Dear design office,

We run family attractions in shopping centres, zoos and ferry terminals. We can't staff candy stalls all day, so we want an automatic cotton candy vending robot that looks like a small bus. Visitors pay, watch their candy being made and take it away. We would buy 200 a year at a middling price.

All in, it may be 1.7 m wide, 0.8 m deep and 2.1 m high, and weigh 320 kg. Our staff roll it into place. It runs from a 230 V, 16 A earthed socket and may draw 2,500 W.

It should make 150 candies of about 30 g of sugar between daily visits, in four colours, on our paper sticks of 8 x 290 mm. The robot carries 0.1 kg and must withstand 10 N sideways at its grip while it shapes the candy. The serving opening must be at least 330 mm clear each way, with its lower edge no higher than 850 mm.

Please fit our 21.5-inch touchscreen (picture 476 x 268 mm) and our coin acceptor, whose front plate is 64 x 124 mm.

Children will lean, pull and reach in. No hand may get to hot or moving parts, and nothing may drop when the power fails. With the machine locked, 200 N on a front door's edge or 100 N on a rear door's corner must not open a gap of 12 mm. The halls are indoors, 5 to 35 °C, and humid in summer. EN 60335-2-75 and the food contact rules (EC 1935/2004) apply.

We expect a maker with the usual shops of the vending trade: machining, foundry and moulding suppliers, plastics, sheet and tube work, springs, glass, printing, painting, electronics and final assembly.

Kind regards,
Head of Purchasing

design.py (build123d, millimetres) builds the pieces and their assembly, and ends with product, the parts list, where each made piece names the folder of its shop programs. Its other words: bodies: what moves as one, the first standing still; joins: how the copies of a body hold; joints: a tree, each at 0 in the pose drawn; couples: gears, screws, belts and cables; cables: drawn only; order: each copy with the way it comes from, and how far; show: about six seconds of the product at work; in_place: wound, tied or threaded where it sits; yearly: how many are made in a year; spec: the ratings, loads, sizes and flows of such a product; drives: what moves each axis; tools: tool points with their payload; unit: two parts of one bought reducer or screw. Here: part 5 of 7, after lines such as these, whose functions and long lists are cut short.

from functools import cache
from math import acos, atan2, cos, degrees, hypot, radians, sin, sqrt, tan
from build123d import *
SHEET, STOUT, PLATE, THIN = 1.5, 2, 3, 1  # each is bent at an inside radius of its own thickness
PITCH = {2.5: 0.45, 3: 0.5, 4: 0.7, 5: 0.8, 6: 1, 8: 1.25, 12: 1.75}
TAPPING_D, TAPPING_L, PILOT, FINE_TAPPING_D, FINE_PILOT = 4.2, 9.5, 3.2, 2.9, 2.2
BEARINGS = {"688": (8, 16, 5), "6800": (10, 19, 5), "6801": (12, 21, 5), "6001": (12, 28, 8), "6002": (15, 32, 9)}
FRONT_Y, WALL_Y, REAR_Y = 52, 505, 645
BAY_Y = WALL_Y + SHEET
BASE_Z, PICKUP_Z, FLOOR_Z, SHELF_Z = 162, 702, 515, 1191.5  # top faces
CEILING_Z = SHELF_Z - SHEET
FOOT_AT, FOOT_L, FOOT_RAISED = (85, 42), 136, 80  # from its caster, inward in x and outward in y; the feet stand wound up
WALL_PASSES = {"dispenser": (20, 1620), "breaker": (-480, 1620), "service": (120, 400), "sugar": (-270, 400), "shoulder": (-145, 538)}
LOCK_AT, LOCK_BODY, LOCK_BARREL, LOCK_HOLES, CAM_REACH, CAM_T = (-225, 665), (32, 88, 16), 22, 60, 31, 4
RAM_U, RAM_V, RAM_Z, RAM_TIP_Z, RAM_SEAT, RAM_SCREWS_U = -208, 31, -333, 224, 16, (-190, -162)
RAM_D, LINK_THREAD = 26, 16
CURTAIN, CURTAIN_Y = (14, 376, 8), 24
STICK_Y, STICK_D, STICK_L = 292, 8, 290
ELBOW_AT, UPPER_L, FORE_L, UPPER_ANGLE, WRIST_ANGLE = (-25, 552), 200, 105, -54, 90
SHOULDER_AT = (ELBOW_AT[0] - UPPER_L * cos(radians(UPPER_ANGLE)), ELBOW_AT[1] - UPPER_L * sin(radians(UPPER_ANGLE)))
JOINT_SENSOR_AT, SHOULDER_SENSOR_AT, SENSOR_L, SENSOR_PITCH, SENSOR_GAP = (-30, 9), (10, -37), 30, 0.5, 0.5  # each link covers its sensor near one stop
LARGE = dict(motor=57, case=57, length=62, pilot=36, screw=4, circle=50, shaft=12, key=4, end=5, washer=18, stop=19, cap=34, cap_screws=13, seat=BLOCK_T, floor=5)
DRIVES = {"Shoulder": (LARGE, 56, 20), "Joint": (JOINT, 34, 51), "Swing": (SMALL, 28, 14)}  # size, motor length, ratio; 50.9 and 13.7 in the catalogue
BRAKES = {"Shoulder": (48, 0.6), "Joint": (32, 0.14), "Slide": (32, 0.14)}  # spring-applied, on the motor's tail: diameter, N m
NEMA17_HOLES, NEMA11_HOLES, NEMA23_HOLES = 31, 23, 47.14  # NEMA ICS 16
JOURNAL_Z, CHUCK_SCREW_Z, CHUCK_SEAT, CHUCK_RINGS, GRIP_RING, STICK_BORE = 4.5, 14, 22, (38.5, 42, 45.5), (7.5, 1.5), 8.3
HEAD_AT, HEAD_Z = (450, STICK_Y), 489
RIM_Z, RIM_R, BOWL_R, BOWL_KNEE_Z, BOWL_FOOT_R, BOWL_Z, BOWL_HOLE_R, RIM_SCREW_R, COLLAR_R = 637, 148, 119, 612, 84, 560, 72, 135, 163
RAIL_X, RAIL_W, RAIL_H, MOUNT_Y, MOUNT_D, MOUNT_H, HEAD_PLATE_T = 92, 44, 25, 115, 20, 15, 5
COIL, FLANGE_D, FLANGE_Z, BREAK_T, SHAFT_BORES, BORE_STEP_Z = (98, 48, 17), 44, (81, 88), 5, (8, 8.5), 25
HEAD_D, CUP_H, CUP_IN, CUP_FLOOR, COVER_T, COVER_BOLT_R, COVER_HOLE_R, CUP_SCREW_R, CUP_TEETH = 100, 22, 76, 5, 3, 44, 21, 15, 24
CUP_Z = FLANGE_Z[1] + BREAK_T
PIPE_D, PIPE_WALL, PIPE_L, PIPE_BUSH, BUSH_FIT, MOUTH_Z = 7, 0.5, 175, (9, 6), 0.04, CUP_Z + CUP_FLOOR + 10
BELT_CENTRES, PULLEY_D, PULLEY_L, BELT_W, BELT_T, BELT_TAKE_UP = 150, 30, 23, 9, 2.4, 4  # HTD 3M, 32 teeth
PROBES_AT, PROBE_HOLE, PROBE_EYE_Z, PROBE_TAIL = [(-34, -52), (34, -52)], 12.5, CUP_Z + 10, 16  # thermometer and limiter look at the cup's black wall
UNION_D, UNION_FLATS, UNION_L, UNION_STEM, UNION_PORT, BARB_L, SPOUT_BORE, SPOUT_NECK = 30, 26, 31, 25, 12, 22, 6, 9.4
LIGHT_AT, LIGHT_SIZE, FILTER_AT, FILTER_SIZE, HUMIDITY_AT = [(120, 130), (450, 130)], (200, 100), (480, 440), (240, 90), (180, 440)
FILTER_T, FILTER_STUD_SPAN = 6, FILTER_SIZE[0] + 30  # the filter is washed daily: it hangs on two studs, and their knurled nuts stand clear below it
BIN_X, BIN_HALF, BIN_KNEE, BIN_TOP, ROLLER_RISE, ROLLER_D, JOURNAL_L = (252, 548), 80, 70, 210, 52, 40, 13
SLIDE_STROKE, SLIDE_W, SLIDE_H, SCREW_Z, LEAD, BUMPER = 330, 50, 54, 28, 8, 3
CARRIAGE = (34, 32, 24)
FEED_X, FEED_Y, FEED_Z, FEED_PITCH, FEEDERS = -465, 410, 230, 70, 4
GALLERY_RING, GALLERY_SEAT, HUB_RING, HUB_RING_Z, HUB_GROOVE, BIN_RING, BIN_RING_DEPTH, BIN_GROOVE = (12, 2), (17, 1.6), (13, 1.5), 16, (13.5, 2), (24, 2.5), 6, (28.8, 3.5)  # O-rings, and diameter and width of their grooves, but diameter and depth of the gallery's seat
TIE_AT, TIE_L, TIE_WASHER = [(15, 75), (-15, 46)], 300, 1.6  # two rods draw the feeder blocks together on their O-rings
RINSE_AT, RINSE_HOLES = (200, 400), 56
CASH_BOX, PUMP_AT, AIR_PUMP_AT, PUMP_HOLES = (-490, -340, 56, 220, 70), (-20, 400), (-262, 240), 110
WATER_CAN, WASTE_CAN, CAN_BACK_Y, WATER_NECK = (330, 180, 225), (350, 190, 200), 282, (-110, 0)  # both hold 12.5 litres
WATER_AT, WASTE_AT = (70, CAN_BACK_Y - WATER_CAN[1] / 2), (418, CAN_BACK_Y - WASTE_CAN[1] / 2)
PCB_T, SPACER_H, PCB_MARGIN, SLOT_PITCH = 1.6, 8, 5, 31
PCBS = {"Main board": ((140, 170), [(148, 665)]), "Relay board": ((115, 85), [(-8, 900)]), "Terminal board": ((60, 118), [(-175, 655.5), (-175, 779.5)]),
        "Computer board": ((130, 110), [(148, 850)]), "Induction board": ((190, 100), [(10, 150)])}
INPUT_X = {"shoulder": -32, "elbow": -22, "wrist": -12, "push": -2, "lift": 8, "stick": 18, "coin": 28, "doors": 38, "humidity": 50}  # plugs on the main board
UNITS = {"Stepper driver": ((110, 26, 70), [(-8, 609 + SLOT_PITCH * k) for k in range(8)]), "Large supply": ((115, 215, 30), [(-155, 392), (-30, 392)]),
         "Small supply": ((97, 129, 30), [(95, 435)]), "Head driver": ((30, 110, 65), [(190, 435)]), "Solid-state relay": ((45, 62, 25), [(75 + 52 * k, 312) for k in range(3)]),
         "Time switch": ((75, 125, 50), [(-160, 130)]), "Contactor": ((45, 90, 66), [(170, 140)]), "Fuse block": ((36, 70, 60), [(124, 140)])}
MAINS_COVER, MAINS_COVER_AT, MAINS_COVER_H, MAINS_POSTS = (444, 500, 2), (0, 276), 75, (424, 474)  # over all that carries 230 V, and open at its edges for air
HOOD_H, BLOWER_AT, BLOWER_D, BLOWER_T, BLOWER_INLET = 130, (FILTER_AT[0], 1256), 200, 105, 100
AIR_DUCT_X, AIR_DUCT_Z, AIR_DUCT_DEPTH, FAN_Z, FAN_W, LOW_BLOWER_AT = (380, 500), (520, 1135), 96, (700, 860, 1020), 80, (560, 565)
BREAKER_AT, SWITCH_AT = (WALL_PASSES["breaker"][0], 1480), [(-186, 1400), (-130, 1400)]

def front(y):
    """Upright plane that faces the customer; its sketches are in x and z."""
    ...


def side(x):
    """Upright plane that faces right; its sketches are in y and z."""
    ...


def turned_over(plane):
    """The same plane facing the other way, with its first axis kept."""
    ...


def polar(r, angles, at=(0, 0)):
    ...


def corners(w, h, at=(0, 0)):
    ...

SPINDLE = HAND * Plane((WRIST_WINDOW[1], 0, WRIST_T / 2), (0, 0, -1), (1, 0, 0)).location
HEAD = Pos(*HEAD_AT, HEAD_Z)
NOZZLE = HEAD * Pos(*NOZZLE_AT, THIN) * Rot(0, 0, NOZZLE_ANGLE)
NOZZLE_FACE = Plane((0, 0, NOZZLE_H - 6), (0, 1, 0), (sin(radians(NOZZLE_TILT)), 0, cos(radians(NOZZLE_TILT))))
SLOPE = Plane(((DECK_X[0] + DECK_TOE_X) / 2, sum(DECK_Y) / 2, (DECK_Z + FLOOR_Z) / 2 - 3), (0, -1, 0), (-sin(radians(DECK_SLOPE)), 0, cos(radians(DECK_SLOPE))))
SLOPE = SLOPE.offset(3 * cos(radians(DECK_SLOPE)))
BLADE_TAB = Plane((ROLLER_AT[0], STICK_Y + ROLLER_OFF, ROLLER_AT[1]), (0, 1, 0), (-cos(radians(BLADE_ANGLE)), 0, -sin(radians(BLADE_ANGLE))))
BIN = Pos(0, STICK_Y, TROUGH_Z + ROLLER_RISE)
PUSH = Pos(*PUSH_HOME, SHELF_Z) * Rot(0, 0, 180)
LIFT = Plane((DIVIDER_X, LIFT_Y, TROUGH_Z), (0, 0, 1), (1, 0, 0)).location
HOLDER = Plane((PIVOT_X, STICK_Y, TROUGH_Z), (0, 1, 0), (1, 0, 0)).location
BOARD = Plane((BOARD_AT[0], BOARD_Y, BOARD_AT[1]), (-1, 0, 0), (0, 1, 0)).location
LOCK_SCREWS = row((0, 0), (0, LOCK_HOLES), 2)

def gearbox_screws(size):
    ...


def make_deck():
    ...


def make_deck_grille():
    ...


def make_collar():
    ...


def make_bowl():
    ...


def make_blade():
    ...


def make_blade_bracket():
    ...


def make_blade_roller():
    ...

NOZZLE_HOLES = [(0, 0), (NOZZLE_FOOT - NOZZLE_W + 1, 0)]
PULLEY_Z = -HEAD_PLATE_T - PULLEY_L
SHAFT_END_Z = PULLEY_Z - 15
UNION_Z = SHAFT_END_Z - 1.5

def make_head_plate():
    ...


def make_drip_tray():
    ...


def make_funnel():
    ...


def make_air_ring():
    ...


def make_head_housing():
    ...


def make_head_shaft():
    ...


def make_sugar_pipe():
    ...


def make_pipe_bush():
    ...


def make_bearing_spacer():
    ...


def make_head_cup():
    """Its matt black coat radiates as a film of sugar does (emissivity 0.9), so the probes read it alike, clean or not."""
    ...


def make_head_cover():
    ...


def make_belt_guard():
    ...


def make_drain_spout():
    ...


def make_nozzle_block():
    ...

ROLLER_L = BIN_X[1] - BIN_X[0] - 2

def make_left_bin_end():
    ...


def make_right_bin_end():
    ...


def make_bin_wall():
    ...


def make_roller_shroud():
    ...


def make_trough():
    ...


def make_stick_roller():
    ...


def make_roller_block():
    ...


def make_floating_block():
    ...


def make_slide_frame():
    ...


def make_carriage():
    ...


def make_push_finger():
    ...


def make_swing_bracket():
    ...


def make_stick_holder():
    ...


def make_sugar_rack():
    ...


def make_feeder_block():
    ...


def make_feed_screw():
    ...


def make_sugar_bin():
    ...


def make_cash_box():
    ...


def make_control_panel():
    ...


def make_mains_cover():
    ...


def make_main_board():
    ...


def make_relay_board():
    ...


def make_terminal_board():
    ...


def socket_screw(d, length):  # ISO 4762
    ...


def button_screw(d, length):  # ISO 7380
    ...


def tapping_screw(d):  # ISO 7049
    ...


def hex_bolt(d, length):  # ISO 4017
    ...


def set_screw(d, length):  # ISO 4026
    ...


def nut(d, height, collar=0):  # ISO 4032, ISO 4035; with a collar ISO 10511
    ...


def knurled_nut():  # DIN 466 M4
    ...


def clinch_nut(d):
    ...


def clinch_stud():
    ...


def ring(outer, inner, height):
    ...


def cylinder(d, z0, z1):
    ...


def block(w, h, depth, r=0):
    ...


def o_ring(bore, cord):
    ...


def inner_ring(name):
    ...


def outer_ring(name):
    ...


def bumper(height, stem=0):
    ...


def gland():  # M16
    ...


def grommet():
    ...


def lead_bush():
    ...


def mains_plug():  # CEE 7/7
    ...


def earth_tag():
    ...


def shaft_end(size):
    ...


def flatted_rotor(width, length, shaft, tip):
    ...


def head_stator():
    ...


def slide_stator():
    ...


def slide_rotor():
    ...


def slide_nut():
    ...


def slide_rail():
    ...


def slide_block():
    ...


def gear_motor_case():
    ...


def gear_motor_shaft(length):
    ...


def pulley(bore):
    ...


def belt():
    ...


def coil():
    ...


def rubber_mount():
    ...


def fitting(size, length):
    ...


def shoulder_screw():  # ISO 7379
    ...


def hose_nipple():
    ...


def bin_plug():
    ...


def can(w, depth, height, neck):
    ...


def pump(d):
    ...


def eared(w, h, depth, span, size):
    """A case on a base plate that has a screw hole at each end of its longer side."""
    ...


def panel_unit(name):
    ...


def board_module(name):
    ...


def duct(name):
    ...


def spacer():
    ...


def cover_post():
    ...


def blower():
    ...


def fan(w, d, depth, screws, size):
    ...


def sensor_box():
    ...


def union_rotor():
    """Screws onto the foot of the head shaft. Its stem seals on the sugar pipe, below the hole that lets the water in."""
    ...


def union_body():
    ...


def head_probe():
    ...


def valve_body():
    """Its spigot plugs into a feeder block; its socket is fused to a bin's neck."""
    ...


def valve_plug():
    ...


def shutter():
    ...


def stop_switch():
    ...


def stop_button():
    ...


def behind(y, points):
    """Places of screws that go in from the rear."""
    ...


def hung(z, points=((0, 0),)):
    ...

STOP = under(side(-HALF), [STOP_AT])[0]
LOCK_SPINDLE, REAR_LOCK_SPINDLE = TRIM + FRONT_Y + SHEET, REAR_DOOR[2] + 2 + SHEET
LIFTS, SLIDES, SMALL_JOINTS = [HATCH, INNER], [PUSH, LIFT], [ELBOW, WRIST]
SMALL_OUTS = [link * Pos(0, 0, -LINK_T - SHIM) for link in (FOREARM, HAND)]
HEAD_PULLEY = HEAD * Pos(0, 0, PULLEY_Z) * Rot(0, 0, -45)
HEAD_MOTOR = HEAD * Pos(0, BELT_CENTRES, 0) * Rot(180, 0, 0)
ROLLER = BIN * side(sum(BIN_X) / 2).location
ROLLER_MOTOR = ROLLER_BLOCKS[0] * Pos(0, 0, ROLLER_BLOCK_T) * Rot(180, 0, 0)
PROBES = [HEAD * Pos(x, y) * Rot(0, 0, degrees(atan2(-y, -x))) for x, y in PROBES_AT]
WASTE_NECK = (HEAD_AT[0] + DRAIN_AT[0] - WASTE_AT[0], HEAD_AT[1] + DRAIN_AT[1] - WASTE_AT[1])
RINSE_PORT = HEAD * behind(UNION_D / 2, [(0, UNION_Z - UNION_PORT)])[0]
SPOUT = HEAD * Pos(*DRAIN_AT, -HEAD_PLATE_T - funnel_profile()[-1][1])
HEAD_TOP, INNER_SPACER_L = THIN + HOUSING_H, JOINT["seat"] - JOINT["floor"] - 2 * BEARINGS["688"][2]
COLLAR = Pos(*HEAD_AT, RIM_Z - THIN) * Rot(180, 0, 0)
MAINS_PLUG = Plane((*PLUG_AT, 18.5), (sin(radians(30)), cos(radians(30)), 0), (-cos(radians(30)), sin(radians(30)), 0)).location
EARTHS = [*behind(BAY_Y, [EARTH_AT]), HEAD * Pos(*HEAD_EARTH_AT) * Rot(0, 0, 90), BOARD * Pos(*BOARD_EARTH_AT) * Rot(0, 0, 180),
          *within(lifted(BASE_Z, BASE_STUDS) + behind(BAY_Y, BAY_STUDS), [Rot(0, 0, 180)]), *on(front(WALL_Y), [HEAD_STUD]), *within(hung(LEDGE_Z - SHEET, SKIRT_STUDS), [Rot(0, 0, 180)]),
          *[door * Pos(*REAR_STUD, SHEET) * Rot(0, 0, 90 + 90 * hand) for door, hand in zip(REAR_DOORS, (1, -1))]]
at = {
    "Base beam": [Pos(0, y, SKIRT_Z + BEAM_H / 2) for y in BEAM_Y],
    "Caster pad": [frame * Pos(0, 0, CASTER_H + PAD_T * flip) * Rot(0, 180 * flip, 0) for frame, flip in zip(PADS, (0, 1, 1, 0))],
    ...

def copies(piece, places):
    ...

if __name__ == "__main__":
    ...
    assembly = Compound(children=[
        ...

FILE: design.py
        SPINDLE * side(2 + 4).location * Pos(0, CHUCK_SCREW_Z) * set_screw(3, 4),  # Chuck screw-1
        *copies(o_ring(*GRIP_RING), at["Grip ring"]),  # Grip ring
        SPINDLE * Pos(0, 0, CHUCK_SEAT) * cylinder(STICK_D, 0, STICK_L),  # Stick-1
        # Deck, head and blade
        Pos() * make_deck(),  # Deck-1
        *copies(tapping_screw(TAPPING_D), at["Deck screw"]),  # Deck screw
        SLOPE.location * Pos(0, 0, -SHEET) * make_deck_grille(),  # Deck grille-1
        *copies(tapping_screw(FINE_TAPPING_D), at["Grille screw"]),  # Grille screw
        COLLAR * make_collar(),  # Collar-1
        *copies(clinch_nut(3), at["Bowl nut"]),  # Bowl nut
        Pos(*HEAD_AT, BOWL_Z) * make_bowl(),  # Bowl-1
        *copies(button_screw(3, 6), at["Bowl screw"]),  # Bowl screw
        *copies(rubber_mount(), at["Head mount"]),  # Head mount
        *copies(nut(6, 5.2, 1.8), at["Mount nut"]),  # Mount nut
        HEAD * make_head_plate(),  # Head plate-1
        HEAD * make_drip_tray(),  # Drip tray-1
        HEAD * Pos(0, 0, THIN) * make_air_ring(),  # Air ring-1
        SPOUT * make_funnel(),  # Funnel-1
        SPOUT * make_drain_spout(),  # Drain spout-1
        HEAD * make_head_housing(),  # Head housing-1
        *copies(socket_screw(5, 16), at["Housing screw"]),  # Housing screw
        *copies(inner_ring("6002"), at["Head bearing inner"]),  # Head bearing inner
        *copies(outer_ring("6002"), at["Head bearing outer"]),  # Head bearing outer
        HEAD * make_head_shaft(),  # Head shaft-1
        HEAD * Pos(0, 0, MOUTH_Z) * make_sugar_pipe(),  # Sugar pipe-1
        HEAD * Pos(0, 0, MOUTH_Z) * make_pipe_bush(),  # Pipe bush-1
        HEAD * Pos(0, 0, BEARINGS["6002"][2] - HEAD_PLATE_T) * make_bearing_spacer(),  # Bearing spacer-1
        HEAD * Pos(0, 0, PULLEY_Z - 6) * nut(12, 6),  # Shaft nut-1
        HEAD * Pos(0, 0, HEAD_TOP) * coil(),  # Heater coil-1
        *copies(socket_screw(4, 16), at["Coil screw"]),  # Coil screw
        *copies(ring(10, 4.3, BREAK_T), at["Heat break"]),  # Heat break
        *copies(ring(8, 4.3, 0.5), at["Lock washer"]),  # Lock washer
        HEAD * Pos(0, 0, CUP_Z) * make_head_cup(),  # Head cup-1
        *copies(socket_screw(4, 16), at["Cup screw"]),  # Cup screw
        HEAD * Pos(0, 0, CUP_Z + CUP_H) * make_head_cover(),  # Head cover-1
        *copies(hex_bolt(4, 10), at["Cover bolt"]),  # Cover bolt
        HEAD_MOTOR * head_stator(),  # Head stator-1
        HEAD_MOTOR * flatted_rotor(57, 95, 8, -PULLEY_Z),  # Head rotor-1
        *copies(ring(9, 4.3, 0.8), at["Head motor washer"]),  # Head motor washer
        *copies(socket_screw(4, 12), at["Head motor screw"]),  # Head motor screw
        HEAD_PULLEY * pulley(15),  # Head pulley-1
        HEAD * Pos(0, BELT_CENTRES, PULLEY_Z) * pulley(8),  # Motor pulley-1
        HEAD_PULLEY * side(7.5 + 5).location * Pos(0, PULLEY_L - 6.5) * set_screw(4, 5),  # Head pulley screw-1
        HEAD * side(3.5 + 8).location * Pos(BELT_CENTRES, PULLEY_Z + PULLEY_L - 6.5) * set_screw(4, 8),  # Motor pulley screw-1
        HEAD * Pos(0, 0, PULLEY_Z + 1.5) * belt(),  # Belt-1
        HEAD * make_belt_guard(),  # Belt guard-1
        *copies(button_screw(4, 6), at["Guard screw"]),  # Guard screw
        HEAD * union_rotor(),  # Union rotor-1
        HEAD * union_body(),  # Union body-1
        RINSE_PORT * fitting(5, 16),  # Rinse fitting-1
        PROBES[0] * head_probe(),  # Head sensor-1
        PROBES[1] * head_probe(),  # Head limiter-1
        *copies(nut(12, 6), at["Head sensor nut"]),  # Head sensor nut
        NOZZLE * make_nozzle_block(),  # Nozzle block-1
        NOZZLE * Pos(*NOZZLE_HOLES[1], -THIN - HEAD_PLATE_T) * Rot(180, 0, 0) * socket_screw(4, 12),  # Nozzle screw-1
        *copies(fitting(8, 16), at["Nozzle fitting"]),  # Nozzle fitting
        NOZZLE * NOZZLE_FACE.location * fitting(5, 5),  # Nozzle tip-1
        Pos() * make_blade(),  # Blade-1
        *copies(button_screw(4, 12), at["Blade screw"]),  # Blade screw
        *copies(nut(4, 3.2, 1.8), at["Blade nut"]),  # Blade nut
        Pos() * make_blade_bracket(),  # Blade bracket-1
        *copies(tapping_screw(TAPPING_D), at["Blade foot screw"]),  # Blade foot screw
        BLADE_TAB.location * Pos(0, 0, 0.25) * make_blade_roller(),  # Blade roller-1
        BLADE_TAB.location * shoulder_screw(),  # Roller axle-1
        *copies(nut(6, 5.2, 1.8), at["Axle nut"]),  # Axle nut
        *copies(eared(*LIGHT_SIZE, 8, LIGHT_SIZE[0] - 14, 4), at["Chamber light"]),  # Chamber light
        Pos(*FILTER_AT, CEILING_Z) * Rot(180, 0, 0) * eared(FILTER_SIZE[0] + 46, FILTER_SIZE[1] + 20, FILTER_T, FILTER_STUD_SPAN, 4),  # Air filter-1
        *copies(clinch_stud(), at["Filter stud"]),  # Filter stud
        *copies(knurled_nut(), at["Filter nut"]),  # Filter nut
        Pos(*HUMIDITY_AT, CEILING_Z) * Rot(180, 0, 0) * sensor_box(),  # Humidity sensor-1
        *copies(tapping_screw(TAPPING_D), at["Ceiling screw"]),  # Ceiling screw
        # Stick dispenser
        BIN * Pos(BIN_X[0], 0, 0) * make_left_bin_end(),  # Left bin end-1
        BIN * Pos(BIN_X[1], 0, 0) * make_right_bin_end(),  # Right bin end-1
        *copies(make_bin_wall(), at["Bin wall"]),  # Bin wall
        BIN * Pos(sum(BIN_X) / 2, 0, 0) * make_roller_shroud(),  # Roller shroud-1
        BIN * make_trough(),  # Trough-1
        *copies(tapping_screw(TAPPING_D), at["Bin foot screw"]),  # Bin foot screw
        *copies(sensor_box(), at["Optical sensor"]),  # Optical sensor
        ROLLER * make_stick_roller(),  # Stick roller-1
        *copies(make_roller_block(), at["Roller block"]),  # Roller block
        *copies(make_floating_block(), at["Floating block"]),  # Floating block
        *copies(inner_ring("6801"), at["Roller bearing inner"]),  # Roller bearing inner
        *copies(outer_ring("6801"), at["Roller bearing outer"]),  # Roller bearing outer
        ROLLER_MOTOR * gear_motor_case(),  # Roller motor-1
        ROLLER_MOTOR * Rot(0, 0, -90) * gear_motor_shaft(21),  # Roller motor shaft-1
        ROLLER * turned_over(front(2.5 + 16)).location * Pos(0, 5 - ROLLER_L / 2) * set_screw(4, 16),  # Roller set screw-1
        *copies(socket_screw(3, 16), at["Roller motor screw"]),  # Roller motor screw
        *copies(socket_screw(3, 12), at["Roller block screw"]),  # Roller block screw
        *copies(make_slide_frame(), at["Slide frame"]),  # Slide frame
        *copies(slide_rail(), at["Slide rail"]),  # Slide rail
        *copies(slide_block(), at["Slide block"]),  # Slide block

        *copies(socket_screw(3, 8), at["Rail screw"]),  # Rail screw
        *copies(make_carriage(), at["Carriage"]),  # Carriage
        *copies(socket_screw(3, 30), at["Carriage screw"]),  # Carriage screw
        *copies(slide_stator(), at["Slide stator"]),  # Slide stator
        *copies(slide_rotor(), at["Slide rotor"]),  # Slide rotor
        *copies(slide_nut(), at["Slide nut"]),  # Slide nut
        *copies(button_screw(3, 6), at["Slide motor screw"]),  # Slide motor screw
        *copies(button_screw(3, 10), at["Slide nut screw"]),  # Slide nut screw
        *copies(bumper(BUMPER), at["Slide bumper"]),  # Slide bumper
        *copies(tapping_screw(TAPPING_D), at["Slide screw"]),  # Slide screw
        *copies(clinch_stud(), at["Lift stud"]),  # Lift stud
        *copies(nut(4, 3.2), at["Lift stud nut"]),  # Lift stud nut
        PUSH * make_push_finger(),  # Push finger-1
        LIFT * make_swing_bracket(),  # Swing bracket-1
        *copies(button_screw(3, 8), at["Swing gearbox screw"]),  # Swing gearbox screw
        HOLDER * make_stick_holder(),  # Stick holder-1
        HOLDER * Pos(0, 0, -3.5 - 8) * Rot(180, 0, 0) * set_screw(4, 8),  # Holder screw-1
        # Sugar and water
        Pos() * make_sugar_rack(),  # Sugar rack-1
        *copies(tapping_screw(TAPPING_D), at["Rack screw"]),  # Rack screw
        *copies(make_feeder_block(), at["Feeder block"]),  # Feeder block
        *copies(make_feed_screw(), at["Feed screw"]),  # Feed screw
        *copies(gear_motor_case(), at["Feed motor"]),  # Feed motor
        *copies(gear_motor_shaft(21), at["Feed motor shaft"]),  # Feed motor shaft
        *copies(set_screw(3, 5), at["Feed set screw"]),  # Feed set screw
        *copies(socket_screw(3, 16), at["Feed motor screw"]),  # Feed motor screw
        *copies(o_ring(*HUB_RING), at["Hub ring"]),  # Hub ring
        *copies(o_ring(*BIN_RING), at["Bin ring"]),  # Bin ring
        *copies(o_ring(*GALLERY_RING), at["Gallery ring"]),  # Gallery ring
        *copies(hose_nipple(), at["Hose nipple"]),  # Hose nipple
        *copies(cylinder(6, -TIE_L, 0), at["Tie rod"]),  # Tie rod
        *copies(ring(12, 6.4, TIE_WASHER), at["Tie washer"]),  # Tie washer
        *copies(nut(6, 5.2, 1.8), at["Tie nut"]),  # Tie nut
        *copies(make_sugar_bin(), at["Sugar bin"]),  # Sugar bin
        *copies(valve_body(), at["Bin valve"]),  # Bin valve
        *copies(valve_plug(), at["Bin valve plug"]),  # Bin valve plug
        *copies(bin_plug(), at["Bin plug"]),  # Bin plug
        Pos() * make_cash_box(),  # Cash box-1
        Pos(*WATER_AT, BASE_Z) * can(*WATER_CAN, WATER_NECK),  # Water can-1
        Pos(*WASTE_AT, BASE_Z) * can(*WASTE_CAN, WASTE_NECK),  # Waste can-1
        *copies(cylinder(28, 0, 9), at["Level sensor"]),  # Level sensor
        Pos(*PUMP_AT, BASE_Z) * pump(60),  # Water pump-1
        Pos(*AIR_PUMP_AT, BASE_Z) * pump(70),  # Air pump-1
        *copies(tapping_screw(TAPPING_D), at["Pump screw"]),  # Pump screw
        Pos(*RINSE_AT, BASE_Z) * eared(70, 36, 55, RINSE_HOLES, 4),  # Rinse valve-1
        *copies(tapping_screw(TAPPING_D), at["Rinse valve screw"]),  # Rinse valve screw
        # Electrics
        BOARD * make_control_panel(),  # Control panel-1
        *copies(button_screw(4, 8), at["Panel screw"]),  # Panel screw
        *copies(make_main_board(), at["Main board"]),  # Main board
        *copies(make_relay_board(), at["Relay board"]),  # Relay board
        *copies(make_terminal_board(), at["Terminal board"]),  # Terminal board
        *copies(board_module("Computer board"), at["Computer board"]),  # Computer board
        *copies(board_module("Induction board"), at["Induction board"]),  # Induction board
        *copies(spacer(), at["Board spacer"]),  # Board spacer
        *copies(button_screw(3, 6), at["Board screw"]),  # Board screw
        *copies(panel_unit("Stepper driver"), at["Stepper driver"]),  # Stepper driver
        *copies(panel_unit("Large supply"), at["Large supply"]),  # Large supply
        *copies(panel_unit("Small supply"), at["Small supply"]),  # Small supply
        *copies(panel_unit("Head driver"), at["Head driver"]),  # Head driver
        *copies(panel_unit("Solid-state relay"), at["Solid-state relay"]),  # Solid-state relay
        *copies(panel_unit("Time switch"), at["Time switch"]),  # Time switch
        *copies(panel_unit("Contactor"), at["Contactor"]),  # Contactor
        *copies(panel_unit("Fuse block"), at["Fuse block"]),  # Fuse block
        *copies(button_screw(3, 6), at["Unit screw"]),  # Unit screw
        BOARD * Pos(*MAINS_COVER_AT, MAINS_COVER_H) * make_mains_cover(),  # Mains cover-1
        *copies(cover_post(), at["Mains cover post"]),  # Mains cover post
        *copies(button_screw(4, 8), at["Mains cover screw"]),  # Mains cover screw
        *copies(duct("Long duct"), at["Long duct"]),  # Long duct
        *copies(duct("Cross duct"), at["Cross duct"]),  # Cross duct
        *copies(duct("Short duct"), at["Short duct"]),  # Short duct
        Plane((BLOWER_AT[0], BAY_Y, BLOWER_AT[1]), (-1, 0, 0), (0, 1, 0)).location * blower(),  # Blower-1
        behind(BAY_Y, [LOW_BLOWER_AT])[0] * fan(106, 96, 36, tuple(corners(90, 70)), 4),  # Lower blower-1
        *copies(tapping_screw(TAPPING_D), at["Blower screw"]),  # Blower screw
        *copies(fan(FAN_W, FAN_W - 2, 50, tuple(corners(FAN_W - 9, FAN_W - 9)), 3), at["Heater fan"]),  # Heater fan
        *copies(shutter(), at["Heater shutter"]),  # Heater shutter
        *copies(tapping_screw(FINE_TAPPING_D), at["Fan screw"]),  # Fan screw
        front(WALL_Y).location * Pos(*BREAKER_AT) * eared(116, 90, 70, 100, 4),  # Breaker-1
        *copies(tapping_screw(TAPPING_D), at["Breaker screw"]),  # Breaker screw
        *copies(block(14, 30, 8, 2), at["Door switch"]),  # Door switch
        *copies(block(14, 30, 8, 2), at["Door magnet"]),  # Door magnet
        STOP * stop_switch(),  # Stop switch-1
        STOP * stop_button(),  # Stop button-1
        STOP * hung(-SHEET)[0] * nut(22, 3),  # Stop switch nut-1
        MAINS_PLUG * mains_plug(),  # Mains plug-1
        *copies(lead_bush(), at["Lead bush"]),  # Lead bush
        *copies(grommet(), at["Grommet"]),  # Grommet
        *copies(gland(), at["Cable gland"]),  # Cable gland
        *copies(nut(16, 8), at["Gland nut"]),  # Gland nut
        *copies(button_screw(4, 10), at["Earth screw"]),  # Earth screw
        *copies(clinch_stud(), at["Earth stud"]),  # Earth stud
        *copies(earth_tag(), at["Earth tag"]),  # Earth tag
        *copies(ring(8, 4.3, 0.5), at["Earth washer"]),  # Earth washer
        *copies(nut(4, 3.2), at["Earth nut"]),  # Earth nut
    ])


# ======== Product

STEEL, STRONG, STAINLESS, ALU = "steel DC01", "structural steel S355", "stainless steel 304", "aluminium 6061-T6"
YELLOW, BLUE, PINK, TEAL, ORANGE, BRIGHT = "#f2c81a paint", "#6cb6c2 paint", "#ee6c84 paint", "#1f8578 paint", "#d98f2b paint", "stainless steel"
WHITE, BLACK, DARK, CRIMSON, COVER = "#f6efe2 plastic", "black plastic", "#3a2a24 plastic", "#a50d3c plastic", "#d2ac1c plastic"
PINK_TRIM, FROSTED, BLUSH = "#ee6c84 plastic", "#a9b8b2 plastic", "#eea0a4 plastic"
CASTER, COINS, FRONT_LOCK, REAR_LOCK = "braked swivel caster 75 mm, 120 kg", "coin acceptor 12 V", "cam lock, long spindle", "cam lock, short spindle"
DOOR_LIFT, GUIDEWAY = "electric linear actuator 24 V 2 A, 100 N, 400 mm, self-locking, with limit switches and M6 rod end", "linear guideway MGN12H, 374 mm"
SPINDLE_MOTOR, HEAD_DRIVE = "NEMA 11 stepper motor 24 V 0.7 A 0.07 Nm", "brushless motor 24 V 180 W, 4000 rpm, with Hall sensors"
SLIDE_DRIVE = f"NEMA 17 stepper motor 24 V 1.5 A with lead screw Tr8 x 8 and nut, and power-off brake 24 V {BRAKES['Slide'][1]} Nm"
ROLLER_DRIVE, FEED_DRIVE = "gear motor 24 V 0.5 A, 20 rpm, with Hall encoder", "gear motor 24 V 0.6 A, 57 rpm"
UNION = "two-passage rotary union for food, M12 x 1, for a turning 7 mm inner pipe, 6000 rpm, on its own bearings, each passage with its own seals, 10 mm barb and M5 side port"
BIN_VALVE, STOP_BUTTON = "PE plug valve DN15, fusion socket and spigot", "emergency stop button 22 mm, latching, 12 V, opening contact"
UP, DOWN, LEFT, RIGHT, FRONT, BACK = [0, 0, 1], [0, 0, -1], [-1, 0, 0], [1, 0, 0], [0, -1, 0], [0, 1, 0]


def made(folder, material, finish, **more):
    return {"folder": folder, "material": material, "finish": finish, **more}


def stock(name):
    return {"bought": name}


def stainless(name):
    return {"bought": name, "material": STAINLESS, "finish": BRIGHT}


def unit(name, finish, grams, **more):
    return {"bought": name, "finish": finish, "grams": grams, **more}


def o_ring_of(size):
    return {"bought": "ORING {}x{}".format(*size), "material": "silicone"}


def strip(metres, finish):
    return unit(f"LED neon strip 12 V, 4.8 W a metre, self-adhesive, {metres} m", finish, round(90 * metres), material="PVC")


def thread(is_male, d, start, end, pitch=None):
    return {"male": is_male, "d": d, "pitch": pitch or PITCH[d], "from": list(start), "to": list(end)}


def male(d, z0, z1, pitch=None):
    return [thread(True, d, (0, 0, z0), (0, 0, z1), pitch)]


def female(d, points, z0, z1):
    return [thread(False, d, (*p, z0), (*p, z1)) for p in points]


def geared(joint, part, grams):
    size, length, ratio = DRIVES[joint]
    threads = {"gearbox": female(size["screw"], gearbox_screws(size), 0, -8), "output": female(size["end"], [(0, 0)] * (joint != "Swing"), shaft_end(size), shaft_end(size) - 12)}
    brake = f", and power-off brake 24 V {BRAKES[joint][1]} Nm" if joint in BRAKES else ""
    name = f"NEMA {23 if size is LARGE else 17} stepper motor 24 V, {length} mm, with {ratio}:1 planetary gearbox, {'flatted' if joint == 'Swing' else 'keyed'} shaft{brake}"
    return unit(name, "blackened steel" if part == "stator" else "steel", grams, threads=threads.get(part, []))


WELD_NUT = {"bought": "ISO4032 M5", "material": "mild steel S235", "finish": "steel"}
TAPPING, FINE_TAPPING = (stainless(f"TAPPING {d}x{TAPPING_L}") for d in (TAPPING_D, FINE_TAPPING_D))
GEARED = {"shoulder": ("Shoulder", 1), "elbow": ("Joint", 1), "wrist": ("Joint", 2), "swing": ("Swing", 1)}


def every(*names):
    """Copies by name: all of a piece, or as (piece, numbers) some of them."""
    return [f"{name}-{k}" for item in names for name, numbers in [(item, range(1, len(at.get(item, [0])) + 1)) if isinstance(item, str) else item] for k in numbers]


def share(k, *names, of=2):
    """The copies of these pieces that belong to subassembly k of several that are alike."""
    return [(name, range(k * len(at[name]) // of + 1, (k + 1) * len(at[name]) // of + 1)) for name in names]


def nth(name, *numbers):
    return name, numbers


def joined(how, piece, *others):
    return [[a, b, how] for a in every(piece) for b in every(*others)]


def paired(how, pieces, others):
    return [[a, b, how] for a, b in zip(every(*pieces), every(*others), strict=True)]


def point(frame, x=0, y=0, z=0):
    return [round(v, 3) for v in (frame * Pos(x, y, z)).position]


def way(frame, x=0, y=0, z=1):
    return [round(v, 5) + 0 for v in (frame * Pos(x, y, z)).position - frame.position]


def hinge(name, parent, frame, span=None, z=0, **more):
    return {"name": name, "type": "hinge", "on": parent, "moves": name, "at": point(frame, z=z), "axis": way(frame), **({"range": list(span)} if span else {}), **more}


def slide(name, parent, place, axis, travel):
    return {"name": name, "type": "slide", "on": parent, "moves": name, "at": place, "axis": axis, "range": [0, travel]}


def drive(joint, fixed, moving, rated, peak, speed, **more):
    return {"joint": joint, "by": every(fixed, moving), "rated": rated, "peak": peak, "speed": speed, **more}


def reach(x, z, pitch):
    """Joint values that bring the wrist to x, z with the stick at that angle."""
    dx, dz = x - SHOULDER_AT[0], z - SHOULDER_AT[1]
    bend = acos((dx * dx + dz * dz - UPPER_L ** 2 - FORE_L ** 2) / (2 * UPPER_L * FORE_L))
    upper = degrees(atan2(dz, dx) - atan2(FORE_L * sin(bend), UPPER_L + FORE_L * cos(bend)))
    return {"shoulder": round(upper - UPPER_ANGLE), "elbow": round(degrees(bend) + UPPER_ANGLE), "wrist": round(pitch - upper - degrees(bend) - WRIST_ANGLE)}


def put(toward, travel, *names):
    return {"put": every(*names), "from": toward, "travel": travel}


def each(toward, travel, *names):
    return [put(toward, travel, (copy.rpartition("-")[0], [copy.rpartition("-")[2]])) for copy in every(*names)]


def first(*names):
    return {"put": every(*names)}


def group(name, steps):
    return {"group": name, "steps": steps}


def bring(what, *path):
    """Puts a group (@name) or pieces along straight moves, given from their place outward."""
    return {"put": [what] if isinstance(what, str) and what[0] == "@" else every(*what if isinstance(what, list) else [what]), "path": [list(move) for move in path]}


def hang(door, pin, angle, away):
    """A door is lowered onto its pins while it stands open, and then swung shut."""
    return {**bring(f"@{door}", (0, 0, 23), (0, away, 0)), "turn": {"at": point(at["Hinge pin"][pin - 1]), "axis": UP, "angle": angle}}


def screw(*names, travel=40, then=()):
    """Drives fasteners in along their own axes, those of one piece and direction together; then is their further way out of the cabinet."""
    steps = {}
    for copy in every(*names):
        name, _, k = copy.rpartition("-")
        steps.setdefault((name, *way(at[name][int(k) - 1])), []).append(copy)
    return [{"put": some, **({"path": [[travel * v for v in key[1:]], *map(list, then)]} if then else {"from": list(key[1:]), "travel": travel})} for key, some in steps.items()]


def geared_parts(joint, *parts):
    name, k = GEARED[joint]
    return [nth(f"{name} {part}", k) for part in parts or ("stator", "rotor", "gearbox", "output")]


def earth(k):
    """Tag, washer and nut of an earth point."""
    return [nth(f"Earth {part}", k) for part in ("tag", "washer", "nut")]


def back_in(*names, travel=20):
    """Presses parts in from the far side of their sheet."""
    return [put([-v for v in way(at[name][int(k) - 1])], travel, nth(name, k)) for name, _, k in (copy.rpartition("-") for copy in every(*names))]


def door_earth(k):
    return [nth("Earth stud", 6 + k), *earth(9 + k)]


def bearing(name, k):
    return [nth(f"{name} bearing {race}", k) for race in ("inner", "outer")]


def wheel_steps(k):
    return [put(FRONT, 40, *share(k, "Wheel drum")), put(FRONT, 40, *share(k, "Arch boss")), *screw(*share(k, "Wheel screw")), put(FRONT, 40, *share(k, "Arch")),
            put(FRONT, 40, *share(k, "Wheel disc")), *screw(*share(k, "Disc screw"))]


def leaf_steps(k, leaf, frame):
    return [group(leaf, [first(*share(k, "Leaf bracket")), put(way(frame, 0, -1, 0), 30, leaf), *screw(*share(k, "Leaf screw", "Leaf nut")),
                        put(way(frame, 1, 0, 0), 30, nth("Door guide", 2 * k + 1)), put(way(frame, -1, 0, 0), 40, nth("Door guide", 2 * k + 2)), put(way(frame, 0, 1, 0), 20, *share(k, "Leaf magnet"))])]


def small_joint_steps(k, joint, link):
    """Gearbox, bearings and stop on the far end of a link, then the next link on its shaft."""
    return [put(FRONT, 40, *bearing("Joint", 2 * k + 1)), put(BACK, 50, *geared_parts(joint)), *screw(*share(k, "Gearbox screw")), put(FRONT, 40, *share(k, "Joint spacer")),
            put(FRONT, 40, *bearing("Joint", 2 * k + 2)),
            put(FRONT, 20, nth("Stop pin", k + 2)), *each(BACK, 40, nth("Home sensor", k + 2), nth("Sensor nut", k + 2)), put(BACK, 120, *share(k, "Motor cover")), *screw(*share(k, "Cover screw")),
            put(FRONT, 30, *share(k, "Joint shim")), put(way(SMALL_OUTS[k], 1, 0, 0), 30, *share(k, "Joint key")), put(FRONT, 40, link),
            put(FRONT, 30, *share(k, "End washer")), *screw(*share(k, "End screw")), put(FRONT, 20, *share(k, "Joint cap")), *screw(*share(k + 1, "Cap screw", of=3))]


def slide_steps(k, rider):
    frame = SLIDES[k]
    return [first(*share(k, "Slide frame")), put(way(frame), 60, *share(k, "Slide rail", "Slide block")), *screw(*share(k, "Rail screw")),
            put(way(frame, 0, 1, 0), 40, *share(k, "Slide bumper")), put(way(frame), 60, *share(k, "Carriage")),
            put(way(frame, 1, 0, 0), SLIDE_STROKE + 65, *share(k, "Slide stator", "Slide rotor", "Slide nut")), *screw(*share(k, "Slide motor screw", "Slide nut screw")),
            *each(way(frame, -1, 0, 0), 40, nth("Home sensor", k + 4), nth("Sensor nut", k + 4)), put(way(frame), 60, rider), *screw(*share(k, "Carriage screw"))]


def feeder_steps(k):
    def own(*names):
        return share(k, *names, of=FEEDERS)

    return [group(f"feeder {k + 1}", [first(*own("Feed screw")), put(BACK, 30, *own("Hub ring")), put(BACK, 30, *own("Feed motor", "Feed motor shaft")), *screw(*own("Feed set screw"))]),
            bring(f"@feeder {k + 1}", (0, 90, 0)), *screw(*own("Feed motor screw")), put(UP, 30, *own("Bin ring"))]


def wire(d, *corners, finish="black rubber"):
    """A cable of straight runs and round bends. In a corner, _ keeps the coordinate of the one before; a body's name hands the corners after it to that body."""
    points, bodies, body = [], [], "frame"
    for corner in corners:
        if isinstance(corner, str):
            body = corner
        else:
            points.append(Vector(*[old if new is _ else new for old, new in zip(points[-1] if points else corner, corner)]))
            bodies.append(body)
    runs = [b - a for a, b in zip(points, points[1:])]
    needs = [0, *[4 * d * tan(radians(a.get_angle(b) / 2)) for a, b in zip(runs, runs[1:])], 0]
    room = [min(1, (run.length - 0.4) / (a + b + 1e-9)) for run, a, b in zip(runs, needs, needs[1:])]
    needs = [need * min(room[max(k - 1, 0):k + 1]) for k, need in enumerate(needs)]
    ends = [(bodies[k + far], points[k + far] + run.normalized() * needs[k + far] * (1 - 2 * far), run.normalized()) for k, run in enumerate(runs) for far in (0, 1)]
    return {"d": d, "finish": finish, "through": [[body, [round(v, 2) for v in place], [round(v, 4) + 0 for v in along]] for body, place, along in ends]}


def panel(height, *corners):
    return [point(BOARD, u, v, height) for u, v in corners]


def into_duct(u):
    """From a plug on the main board's lower edge through the nearest slot of the duct below."""
    slot = SLOT_PITCH * round(u / SLOT_PITCH)
    lane = min(max(u, slot - 5), slot + 5)
    return [(u, 582), (lane, 570), (lane, 543)]


def outward(grommet, lane, height, *corners):
    """From a terminal of the panel into the long duct, along that, and up to its lane in a grommet of the back wall."""
    x, z = [WALL_PASSES[grommet], *polar(9, range(0, 360, 33), WALL_PASSES[grommet])][lane]
    return [*panel(height, *corners, (-254 + lane, corners[-1][1])), (_, _, z), (x, _, _)]


def from_tag(k, run=25):
    """The first two corners of an earth strap."""
    return [point(EARTHS[k - 1], 0, y, 2) for y in (13, 13 + run)]


_ = None
RED, GREEN, GREY, HOSE = "#b3261e plastic", "#5ca832 plastic", "grey plastic", "#dfe3e0 plastic"
DRIVER_U, DRIVER_V, RELAY_OUT = (-52.5, 36.5), [v for u, v in UNITS["Stepper driver"][1]], (-64, 888)
INPUT = {name: into_duct(PCBS["Main board"][1][0][0] + x) for name, x in INPUT_X.items()}
INPUT.update({name: [(216, v), (240, v), (240, 543)] for name, v in (("swing", 699), ("roller", 702), ("hatch", 705), ("head", 625))})
INPUT["leaves"], BRAKE_OUT = [(142, 748), (142, 765), (248, 765)], (31, 860)
SENSOR_BACK, NIPPLE_X = CARRIAGE[0] / 2 + SENSOR_GAP + SENSOR_L, FEEDERS * FEED_PITCH / 2 + 20
CURTAIN_X = [point(place, z=CURTAIN[2] / 2)[0] for place in at["Light curtain"]]
WHEEL_PARTS = ("Wheel drum", "Wheel disc", "Disc screw", "Arch", "Arch boss", "Wheel screw")
LEAF_PARTS = ("Leaf bracket", "Leaf screw", "Leaf nut", "Leaf magnet", "Link screw", "Door lift rod")
CARRIAGE_PARTS = ("Slide block", "Carriage", "Carriage screw", "Slide nut", "Slide nut screw")
JOINT_FIXED = ("Joint stator", "Joint gearbox", "Joint bearing outer", "Gearbox screw", "Motor cover", "Cover screw")
JOINT_TURNING = ("Joint output", "Joint bearing inner", "Joint spacer", "Joint shim", "Joint key", "End washer", "End screw", "Joint cap")
BLUE_PINS, PINK_PINS, REAR_PINS = (1, 2, 3), (4, 5, 6), [(7, 8), (9, 10)]
OUT, REARWARD, PAST_MULLION = (0, -700, 0), (0, 200, 0), [(140, 0, 0), (0, -700, 0)]

product = {
    "name": "Automatic cotton candy vending robot",
    "yearly": 200,
    "pieces": {
        # Cabinet
        "Base beam": made("base_beam", "mild steel S235", YELLOW),
        "Caster pad": made("caster_pad", "mild steel S235", YELLOW),
        "Base plate": made("base_plate", STEEL, YELLOW),
        "Left wall": made("left_wall", STEEL, YELLOW),
        "Right wall": made("right_wall", STEEL, YELLOW),
        "Roof": made("roof", STEEL, YELLOW),
        "Front frame": made("front_frame", STEEL, YELLOW),
        "Back wall": made("back_wall", STEEL, YELLOW),
        "Rear frame": made("rear_frame", STEEL, YELLOW),
        "Post rib": made("post_rib", STEEL, YELLOW),
        "Divider": made("divider", STEEL, YELLOW),
        "Chamber floor": made("chamber_floor", STEEL, YELLOW),
        "Chamber roof": made("chamber_roof", STEEL, YELLOW),
        "Pickup floor": made("pickup_floor", STEEL, YELLOW),
        "Pickup roof": made("pickup_roof", STEEL, YELLOW),
        "Bay front": made("bay_front", STEEL, YELLOW),
        "Bay liner": made("bay_liner", STEEL, YELLOW),
        "Bay screw": TAPPING,
        "Light curtain": unit("infrared light curtain 12 V, 376 mm, 10 mm beam pitch, sender or receiver, self-adhesive", BLACK, 45),
        "Can stop": made("can_stop", STEEL, YELLOW),
        "Shoulder box": made("shoulder_box", STEEL, YELLOW),
        "Shoulder lid": made("shoulder_lid", STEEL, YELLOW),
        "Lid screw": stainless("ISO7380 M4x8"),
        "Deck post": made("deck_post", STEEL, YELLOW),
        "Filter hood": made("filter_hood", STEEL, YELLOW),
        "Air duct": made("air_duct", STEEL, YELLOW),
        "Bin comb": made("bin_comb", STEEL, YELLOW),
        "Sign base": made("sign_base", STEEL, YELLOW),
        "Nose skirt": made("nose_skirt", STEEL, YELLOW),
        "Nose waist": made("nose_waist", STEEL, YELLOW),
        "Nose wrap": made("nose_wrap", STEEL, YELLOW),
        "Head rail": made("head_rail", STEEL, YELLOW),
        "Panel rail": made("panel_rail", STEEL, YELLOW),
        "Nose ledge": made("nose_ledge", STEEL, YELLOW),
        "Nose cheek": made("nose_cheek", STEEL, YELLOW),
        "Inner lift bracket": made("lift_bracket", STEEL, YELLOW),
        "Sign post": made("sign_post", STEEL, BLUE),
        "Post screw": TAPPING,
        "Roof guard": unit("vent guard with filter mat, 180 mm", BLACK, 120),
        "Roof guard screw": TAPPING,
        "Antenna": unit("4G and Wi-Fi puck antenna, self-adhesive", BLACK, 40),
        "Caster fork": unit(CASTER, "zinc steel", 520),
        "Caster wheel": unit(CASTER, BLACK, 170),
        "Caster bolt": stainless("ISO4017 M8x12"),
        "Levelling foot": unit("levelling foot M12 x 120", "zinc steel", 190, threads=male(12, FOOT_L, 16)),
        "Foot nut": stock("ISO4032 M12"),
        "Floor bracket": made("floor_bracket", STRONG, "zinc steel"),
        "Bracket bolt": stainless("ISO4017 M8x12"),
        "Hinge pin": unit("weld-on lift-off hinge 80 mm, pin half", YELLOW, 50, material="mild steel S235"),
        "Hinge socket": unit("weld-on lift-off hinge 80 mm, socket half", YELLOW, 36, material="mild steel S235"),
        "Hinge bolt": made("hinge_bolt", STRONG, YELLOW),
        "Door bumper": unit("push-in rubber bumper 10 x 2", "black rubber", 0.3, material="rubber"),
        "Shoulder nut": WELD_NUT,
        "Panel nut": stock("CLINCH M4"),
        "Mirror body": made("mirror_body", "acrylic", DARK),
        "Mirror face": made("mirror_face", "acrylic", "#0a56a0 plastic"),
        "Mirror arm face": made("mirror_arm_face", "acrylic", CRIMSON),
        "Mirror light": unit("LED module 12 V 1 W, self-adhesive", WHITE, 4),
        "Side frame": made("side_frame", "acrylic", "#f2c81a plastic"),
        "Side gasket": made("side_gasket", "foam", "black rubber"),
        "Side pane": unit("toughened glass 5 mm, 404 x 514", "clear", 2600, material="glass"),
        "Side window screw": stainless("ISO7380 M3x8"),
        "Side light": strip(1.9, "#f3ead0 plastic"),
        "Side plate": made("side_plate", "acrylic", "#eeb0c8 plastic"),
        "Side waist light": strip(0.6, WHITE),
        "Nose light": strip(0.8, WHITE),
        # Blue door
        "Blue face": made("blue_face", STEEL, BLUE),
        "Blue rim": made("blue_rim", STEEL, BLUE),
        "Blue waist": made("blue_waist", STEEL, BLUE),
        "Blue skirt": made("blue_skirt", STEEL, BLUE),
        "Blue stile": made("front_stile", "mild steel S235", BLUE),
        "Hatch lift bracket": made("lift_bracket", STEEL, BLUE),
        "Blue panel": made("blue_panel", "acrylic", "#6cb6c2 plastic"),
        "Panel light": strip(3, FROSTED),
        "Hatch light": strip(1.6, FROSTED),
        "Blue waist light": strip(0.6, WHITE),
        "Nail inlay": made("nail_inlay", "acrylic", "#7d8c8a plastic"),
        "Plaque wall": made("plaque_wall", "acrylic", WHITE),
        "Plaque face": made("plaque_face", "acrylic", "#e3bcb2 plastic"),
        "Plaque bezel": made("plaque_bezel", "acrylic", WHITE),
        "Coin acceptor": unit(COINS, "chrome", 330),
        "Coin button": unit(COINS, "#e0251b plastic", 4),
        "Coin screw": stainless("ISO7380 M4x25"),
        "Coin nut": stock("ISO4032 M4"),
        "Lock": unit(FRONT_LOCK, "chrome", 310, threads=female(4, LOCK_SCREWS, 0, 9)),
        "Lock plug": unit(FRONT_LOCK, "chrome", 90, threads=female(5, [(0, 0)], 0.2 - LOCK_SPINDLE - CAM_T, 12 - LOCK_SPINDLE - CAM_T)),
        "Lock screw": stainless("ISO4762 M4x20"),
        "Lock cam": made("lock_cam", STRONG, "zinc steel"),
        "Cam screw": stainless("ISO7380 M5x8"),
        # Pink door
        "Pink face": made("pink_face", STEEL, PINK),
        "Pink rim": made("pink_rim", STEEL, PINK),
        "Pink waist": made("pink_waist", STEEL, PINK),
        "Pink skirt": made("pink_skirt", STEEL, PINK),
        "Pink stile": made("front_stile", "mild steel S235", PINK),
        "Window liner": made("window_liner", STEEL, PINK),
        "Card backing": made("card_backing", STEEL, PINK),
        "Blanking plate": made("blanking_plate", STEEL, PINK),
        "Window frame": made("window_frame", "acrylic", PINK_TRIM),
        "Window gasket": made("window_gasket", "foam", "black rubber"),
        "Window pane": unit("toughened glass 5 mm, 688 x 602", "clear", 5180, material="glass"),
        "Window screw": stainless("ISO7380 M3x8"),
        "Window light": strip(2.7, BLUSH),
        "Screen bezel": made("screen_bezel", "acrylic", PINK_TRIM),
        "Screen light": strip(1.6, BLUSH),
        "Screen": unit("open-frame LCD touch display 21.5 inch, 12 V 25 W", "#0d1420 plastic", 4200),
        "Screen screw": stainless("ISO7380 M3x10"),
        "Card plate": made("card_plate", "acrylic", "clear"),
        "Card screw": FINE_TAPPING,
        "Card spacer": unit("nylon spacer 3.2 x 7 x 1.5", WHITE, 0.1, material="PA6"),
        "Awning": made("awning", "acrylic", "#f8dcdc plastic"),
        "Awning post": made("awning_post", ALU, "aluminium"),
        "Awning screw": stainless("ISO7380 M4x10"),
        "Awning post screw": stainless("ISO7380 M4x10"),
        "Badge body": made("badge_body", "acrylic", DARK),
        "Badge face": made("badge_face", "acrylic", CRIMSON),
        "Pink waist light": strip(0.9, WHITE),
        # Wheels and rear doors
        "Wheel drum": made("wheel_drum", "ABS", BLACK),
        "Wheel disc": made("wheel_disc", STAINLESS, BRIGHT),
        "Disc screw": stainless("ISO7380 M4x10"),
        "Arch": made("arch", "ABS", WHITE),
        "Arch boss": made("arch_boss", "ABS", WHITE),
        "Wheel screw": stainless("ISO7380 M4x12"),
        "Rear door": made("rear_door", STEEL, YELLOW),
        "Rear stile": made("rear_stile", "mild steel S235", YELLOW),
        "Rear lock": unit(REAR_LOCK, "chrome", 270, threads=female(4, LOCK_SCREWS, 0, 9)),
        "Rear lock plug": unit(REAR_LOCK, "chrome", 40, threads=female(5, [(0, 0)], 0.2 - REAR_LOCK_SPINDLE - CAM_T, 12 - REAR_LOCK_SPINDLE - CAM_T)),
        "Rear lock screw": stainless("ISO7380 M4x8"),
        # Sliding doors
        "Hatch leaf": made("door_leaf", "PC", "#94875f plastic"),
        "Inner leaf": made("door_leaf", "PC", "#94875f plastic"),
        "Door guide": made("door_guide", "aluminium 6063-T6", "aluminium"),
        "Sill guide": made("sill_guide", "aluminium 6063-T6", "aluminium"),
        "Hatch guide screw": stainless("ISO7380 M3x10"),
        "Inner guide screw": FINE_TAPPING,
        "Leaf bracket": made("leaf_bracket", STEEL, "zinc steel"),
        "Leaf screw": stainless("ISO7380 M4x16"),
        "Leaf nut": stock("ISO10511 M4"),
        "Link screw": stainless("ISO7380 M6x16"),
        "Leaf magnet": unit("cased magnet, self-adhesive", WHITE, 9),
        "Leaf switch": unit("magnetic door switch 12 V, self-adhesive", WHITE, 6),
        "Door lift": unit(DOOR_LIFT, "aluminium", 950),
        "Door lift rod": unit(DOOR_LIFT, "stainless steel", 250, threads=female(6, [(RAM_U, RAM_V)], RAM_TIP_Z, RAM_TIP_Z - LINK_THREAD)),
        "Door lift screw": stainless("ISO4762 M5x40"),
        "Door lift nut": WELD_NUT,
        # Arm
        "Shoulder stator": geared("Shoulder", "stator", 710),
        "Shoulder rotor": geared("Shoulder", "rotor", 190),
        "Shoulder gearbox": geared("Shoulder", "gearbox", 620),
        "Shoulder output": geared("Shoulder", "output", 260),
        "Joint stator": geared("Joint", "stator", 240),
        "Joint rotor": geared("Joint", "rotor", 50),
        "Joint gearbox": geared("Joint", "gearbox", 190),
        "Joint output": geared("Joint", "output", 80),
        "Swing stator": geared("Swing", "stator", 140),
        "Swing rotor": geared("Swing", "rotor", 40),
        "Swing gearbox": geared("Swing", "gearbox", 150),
        "Swing output": geared("Swing", "output", 70),
        "Shoulder block": made("shoulder_block", ALU, TEAL),
        "Shoulder bearing inner": stock("BEARING 6001"),
        "Shoulder bearing outer": stock("BEARING 6001"),
        "Shoulder seal": unit("radial shaft seal 16 x 28 x 5 NBR", "black rubber", 5, material="rubber NBR"),
        "Seal sleeve": unit("hardened inner ring 12 x 16 x 6", "steel", 4),
        "Shoulder gearbox screw": stainless("ISO4762 M4x20"),
        "Shoulder block screw": stainless("ISO4762 M5x25"),
        "Shoulder key": unit("parallel key DIN 6885 4 x 4 x 12", "steel", 1),
        "Shoulder washer": unit("large washer 5.3 x 18 x 1", "stainless steel", 2),
        "Shoulder end screw": stainless("ISO7380 M5x10"),
        "Shoulder cap": made("shoulder_cap", ALU, ORANGE),
        "Upper arm": made("upper_arm", ALU, TEAL),
        "Forearm": made("forearm", ALU, TEAL),
        "Wrist frame": made("wrist_frame", ALU, TEAL),
        "Joint bearing inner": stock("BEARING 688"),
        "Joint bearing outer": stock("BEARING 688"),
        "Gearbox screw": stainless("ISO4762 M3x25"),
        "Stop pin": unit("hardened dowel pin ISO 8734 4 m6 x 12", "steel", 1.2, material="bearing steel 100Cr6"),
        "Home sensor": unit("inductive sensor M5 x 30, 12 V NPN, 1.5 mm on all metals", "stainless steel", 3, threads=male(5, 0, -SENSOR_L, SENSOR_PITCH)),
        "Sensor nut": unit("thin nut M5 x 0.5", "stainless steel", 0.7, threads=[thread(False, 5, (0, 0, 0), (0, 0, 2.5), SENSOR_PITCH)]),
        "Joint shim": unit("shim ring 8 x 10.5 x 1", "steel", 0.3),
        "Joint spacer": unit("spacer sleeve 8 x 10.5 x 8.5", "steel", 3),
        "Joint key": unit("parallel key DIN 6885 2 x 2 x 12", "steel", 0.3),
        "End washer": unit("large washer 3.2 x 12 x 1", "stainless steel", 1),
        "End screw": stainless("ISO7380 M3x10"),
        "Joint cap": made("joint_cap", ALU, ORANGE),
        "Cap screw": stainless("ISO7380 M2.5x12"),
        "Motor cover": made("motor_cover", "PA12", COVER),
        "Cover screw": stainless("ISO7380 M3x8"),
        "Cable clip": unit("P-clip 8 mm", BLACK, 1, material="PA6"),
        "Clip screw": stainless("ISO7380 M3x6"),
        "Spindle bridge": made("spindle_bridge", ALU, TEAL),
        "Spindle sleeve": made("spindle_sleeve", ALU, TEAL),
        "Tail bearing inner": stock("BEARING 6800"),
        "Tail bearing outer": stock("BEARING 6800"),
        "Spindle bearing inner": stock("BEARING 6801"),
        "Spindle bearing outer": stock("BEARING 6801"),
        "Spindle stator": unit(SPINDLE_MOTOR, "blackened steel", 85, threads=female(2.5, corners(NEMA11_HOLES, NEMA11_HOLES), 0, -4)),
        "Spindle rotor": unit(SPINDLE_MOTOR, "steel", 25),
        "Spindle motor screw": stainless("ISO7380 M2.5x10"),
        "Bridge screw": stainless("ISO7380 M3x10"),
        "Chuck": made("chuck", ALU, TEAL),
        "Chuck screw": stainless("ISO4026 M3x4"),
        "Grip ring": o_ring_of(GRIP_RING),
        "Stick": unit("paper stick 8 x 290", "#f4ead8 paint", 7, material="card", prop=True),
        # Deck, head and blade
        "Deck": made("deck", STEEL, YELLOW),
        "Deck screw": TAPPING,
        "Deck grille": made("deck_grille", STEEL, "#3a3028 paint"),
        "Grille screw": FINE_TAPPING,
        "Collar": made("collar", STEEL, YELLOW),
        "Bowl nut": stock("CLINCH M3"),
        "Bowl": made("bowl", STAINLESS, BRIGHT),
        "Bowl screw": stainless("ISO7380 M3x6"),
        "Head mount": unit("rubber mount 20 x 15, M6 studs", "black rubber", 16, threads=male(6, 0, -15) + male(6, MOUNT_H, MOUNT_H + 15)),
        "Mount nut": stock("ISO7040 M6"),
        "Head plate": made("head_plate", STAINLESS, BRIGHT),
        "Drip tray": made("drip_tray", STAINLESS, BRIGHT),
        "Air ring": made("air_ring", STAINLESS, BRIGHT),
        "Funnel": made("funnel", STAINLESS, BRIGHT),
        "Drain spout": made("drain_spout", STAINLESS, BRIGHT),
        "Head housing": made("head_housing", ALU, "aluminium"),
        "Housing screw": stainless("ISO4762 M5x16"),
        "Head bearing inner": stock("BEARING 6002"),  # clearance C4, with high-temperature grease
        "Head bearing outer": stock("BEARING 6002"),
        "Head shaft": made("head_shaft", "stainless steel 303", BRIGHT, threads=male(12, SHAFT_END_Z, PULLEY_Z, 1)),
        "Sugar pipe": made("sugar_pipe", STAINLESS, BRIGHT),
        "Pipe bush": made("pipe_bush", STAINLESS, BRIGHT),
        "Bearing spacer": made("bearing_spacer", ALU, "aluminium"),
        "Shaft nut": stock("ISO4035 M12x1"),
        "Heater coil": unit("induction coil 230 V 1800 W, potted on a ferrite back, with thermocouple and thermal cut-out", "#3b3835 plastic", 330),
        "Coil screw": stainless("ISO4762 M4x16"),
        "Heat break": unit("ceramic spacer 4.3 x 10 x 5, steatite", WHITE, 0.9),
        "Lock washer": unit("toothed lock washer DIN 6798 A 4.3, stainless", BRIGHT, 0.15),
        "Head cup": made("head_cup", "stainless steel 430", "black paint"),
        "Cup screw": stainless("ISO4762 M4x16"),
        "Head cover": made("head_cover", STAINLESS, BRIGHT),
        "Cover bolt": stainless("ISO4017 M4x10"),
        "Head stator": unit(HEAD_DRIVE, "blackened steel", 900, threads=female(4, corners(NEMA23_HOLES, NEMA23_HOLES), 0, -8)),
        "Head rotor": unit(HEAD_DRIVE, "steel", 300),
        "Head motor washer": stainless("ISO7089 M4"),
        "Head motor screw": stainless("ISO4762 M4x12"),
        "Head pulley": unit("timing pulley HTD 3M, 32 teeth, bore 15", "aluminium", 30, threads=[thread(False, 4, (13, 0, PULLEY_L - 6.5), (7.5, 0, PULLEY_L - 6.5))]),
        "Motor pulley": unit("timing pulley HTD 3M, 32 teeth, bore 8", "aluminium", 38, threads=[thread(False, 4, (13, 0, PULLEY_L - 6.5), (4, 0, PULLEY_L - 6.5))]),
        "Head pulley screw": stainless("ISO4026 M4x5"),
        "Motor pulley screw": stainless("ISO4026 M4x8"),
        "Belt": unit("timing belt HTD 396-3M-9", "black rubber", 9, material="rubber"),
        "Belt guard": made("belt_guard", STAINLESS, BRIGHT),
        "Guard screw": stainless("ISO7380 M4x6"),
        "Union rotor": unit(UNION, BRIGHT, 30, material=STAINLESS, threads=[thread(False, 12, (0, 0, UNION_Z + 9.5), (0, 0, SHAFT_END_Z), 1)]),

        "Union body": unit(UNION, BRIGHT, 120, material=STAINLESS, threads=[thread(False, 5, *[(0, UNION_D / 2 - y, UNION_Z - UNION_PORT) for y in (0, 5)])]),
        "Rinse fitting": unit("push-in fitting M5 with check valve, 6 mm tube", "#2a3fb0 plastic", 6, threads=male(5, 0, -4)),
        "Head sensor": unit("infrared temperature sensor 12 V, M12 x 1, side-looking, with sight tube, 0 to 350 C as 0 to 5 V", BRIGHT, 70, threads=male(12, THIN, -PROBE_TAIL, 1)),
        "Head limiter": unit("infrared temperature limiter 12 V, M12 x 1, side-looking, with sight tube, its contact opens at 230 C or on a fault", BRIGHT, 70, threads=male(12, THIN, -PROBE_TAIL, 1)),
        "Head sensor nut": stock("ISO4035 M12x1"),
        "Nozzle block": made("nozzle_block", ALU, "aluminium"),
        "Nozzle screw": stainless("ISO4762 M4x12"),
        "Nozzle fitting": unit("push-in fitting M8, 6 mm tube", "#2a3fb0 plastic", 6, threads=male(8, 0, -4)),
        "Nozzle tip": unit("mist nozzle M5, 0.3 mm", "brass", 4, threads=male(5, 0, -4)),
        "Blade": made("blade", "acetal (POM)", BLACK),
        "Blade screw": stainless("ISO7380 M4x12"),
        "Blade nut": stock("ISO10511 M4"),
        "Blade bracket": made("blade_bracket", STEEL, "black paint"),
        "Blade foot screw": TAPPING,
        "Blade roller": made("blade_roller", "acetal (POM)", BLACK),
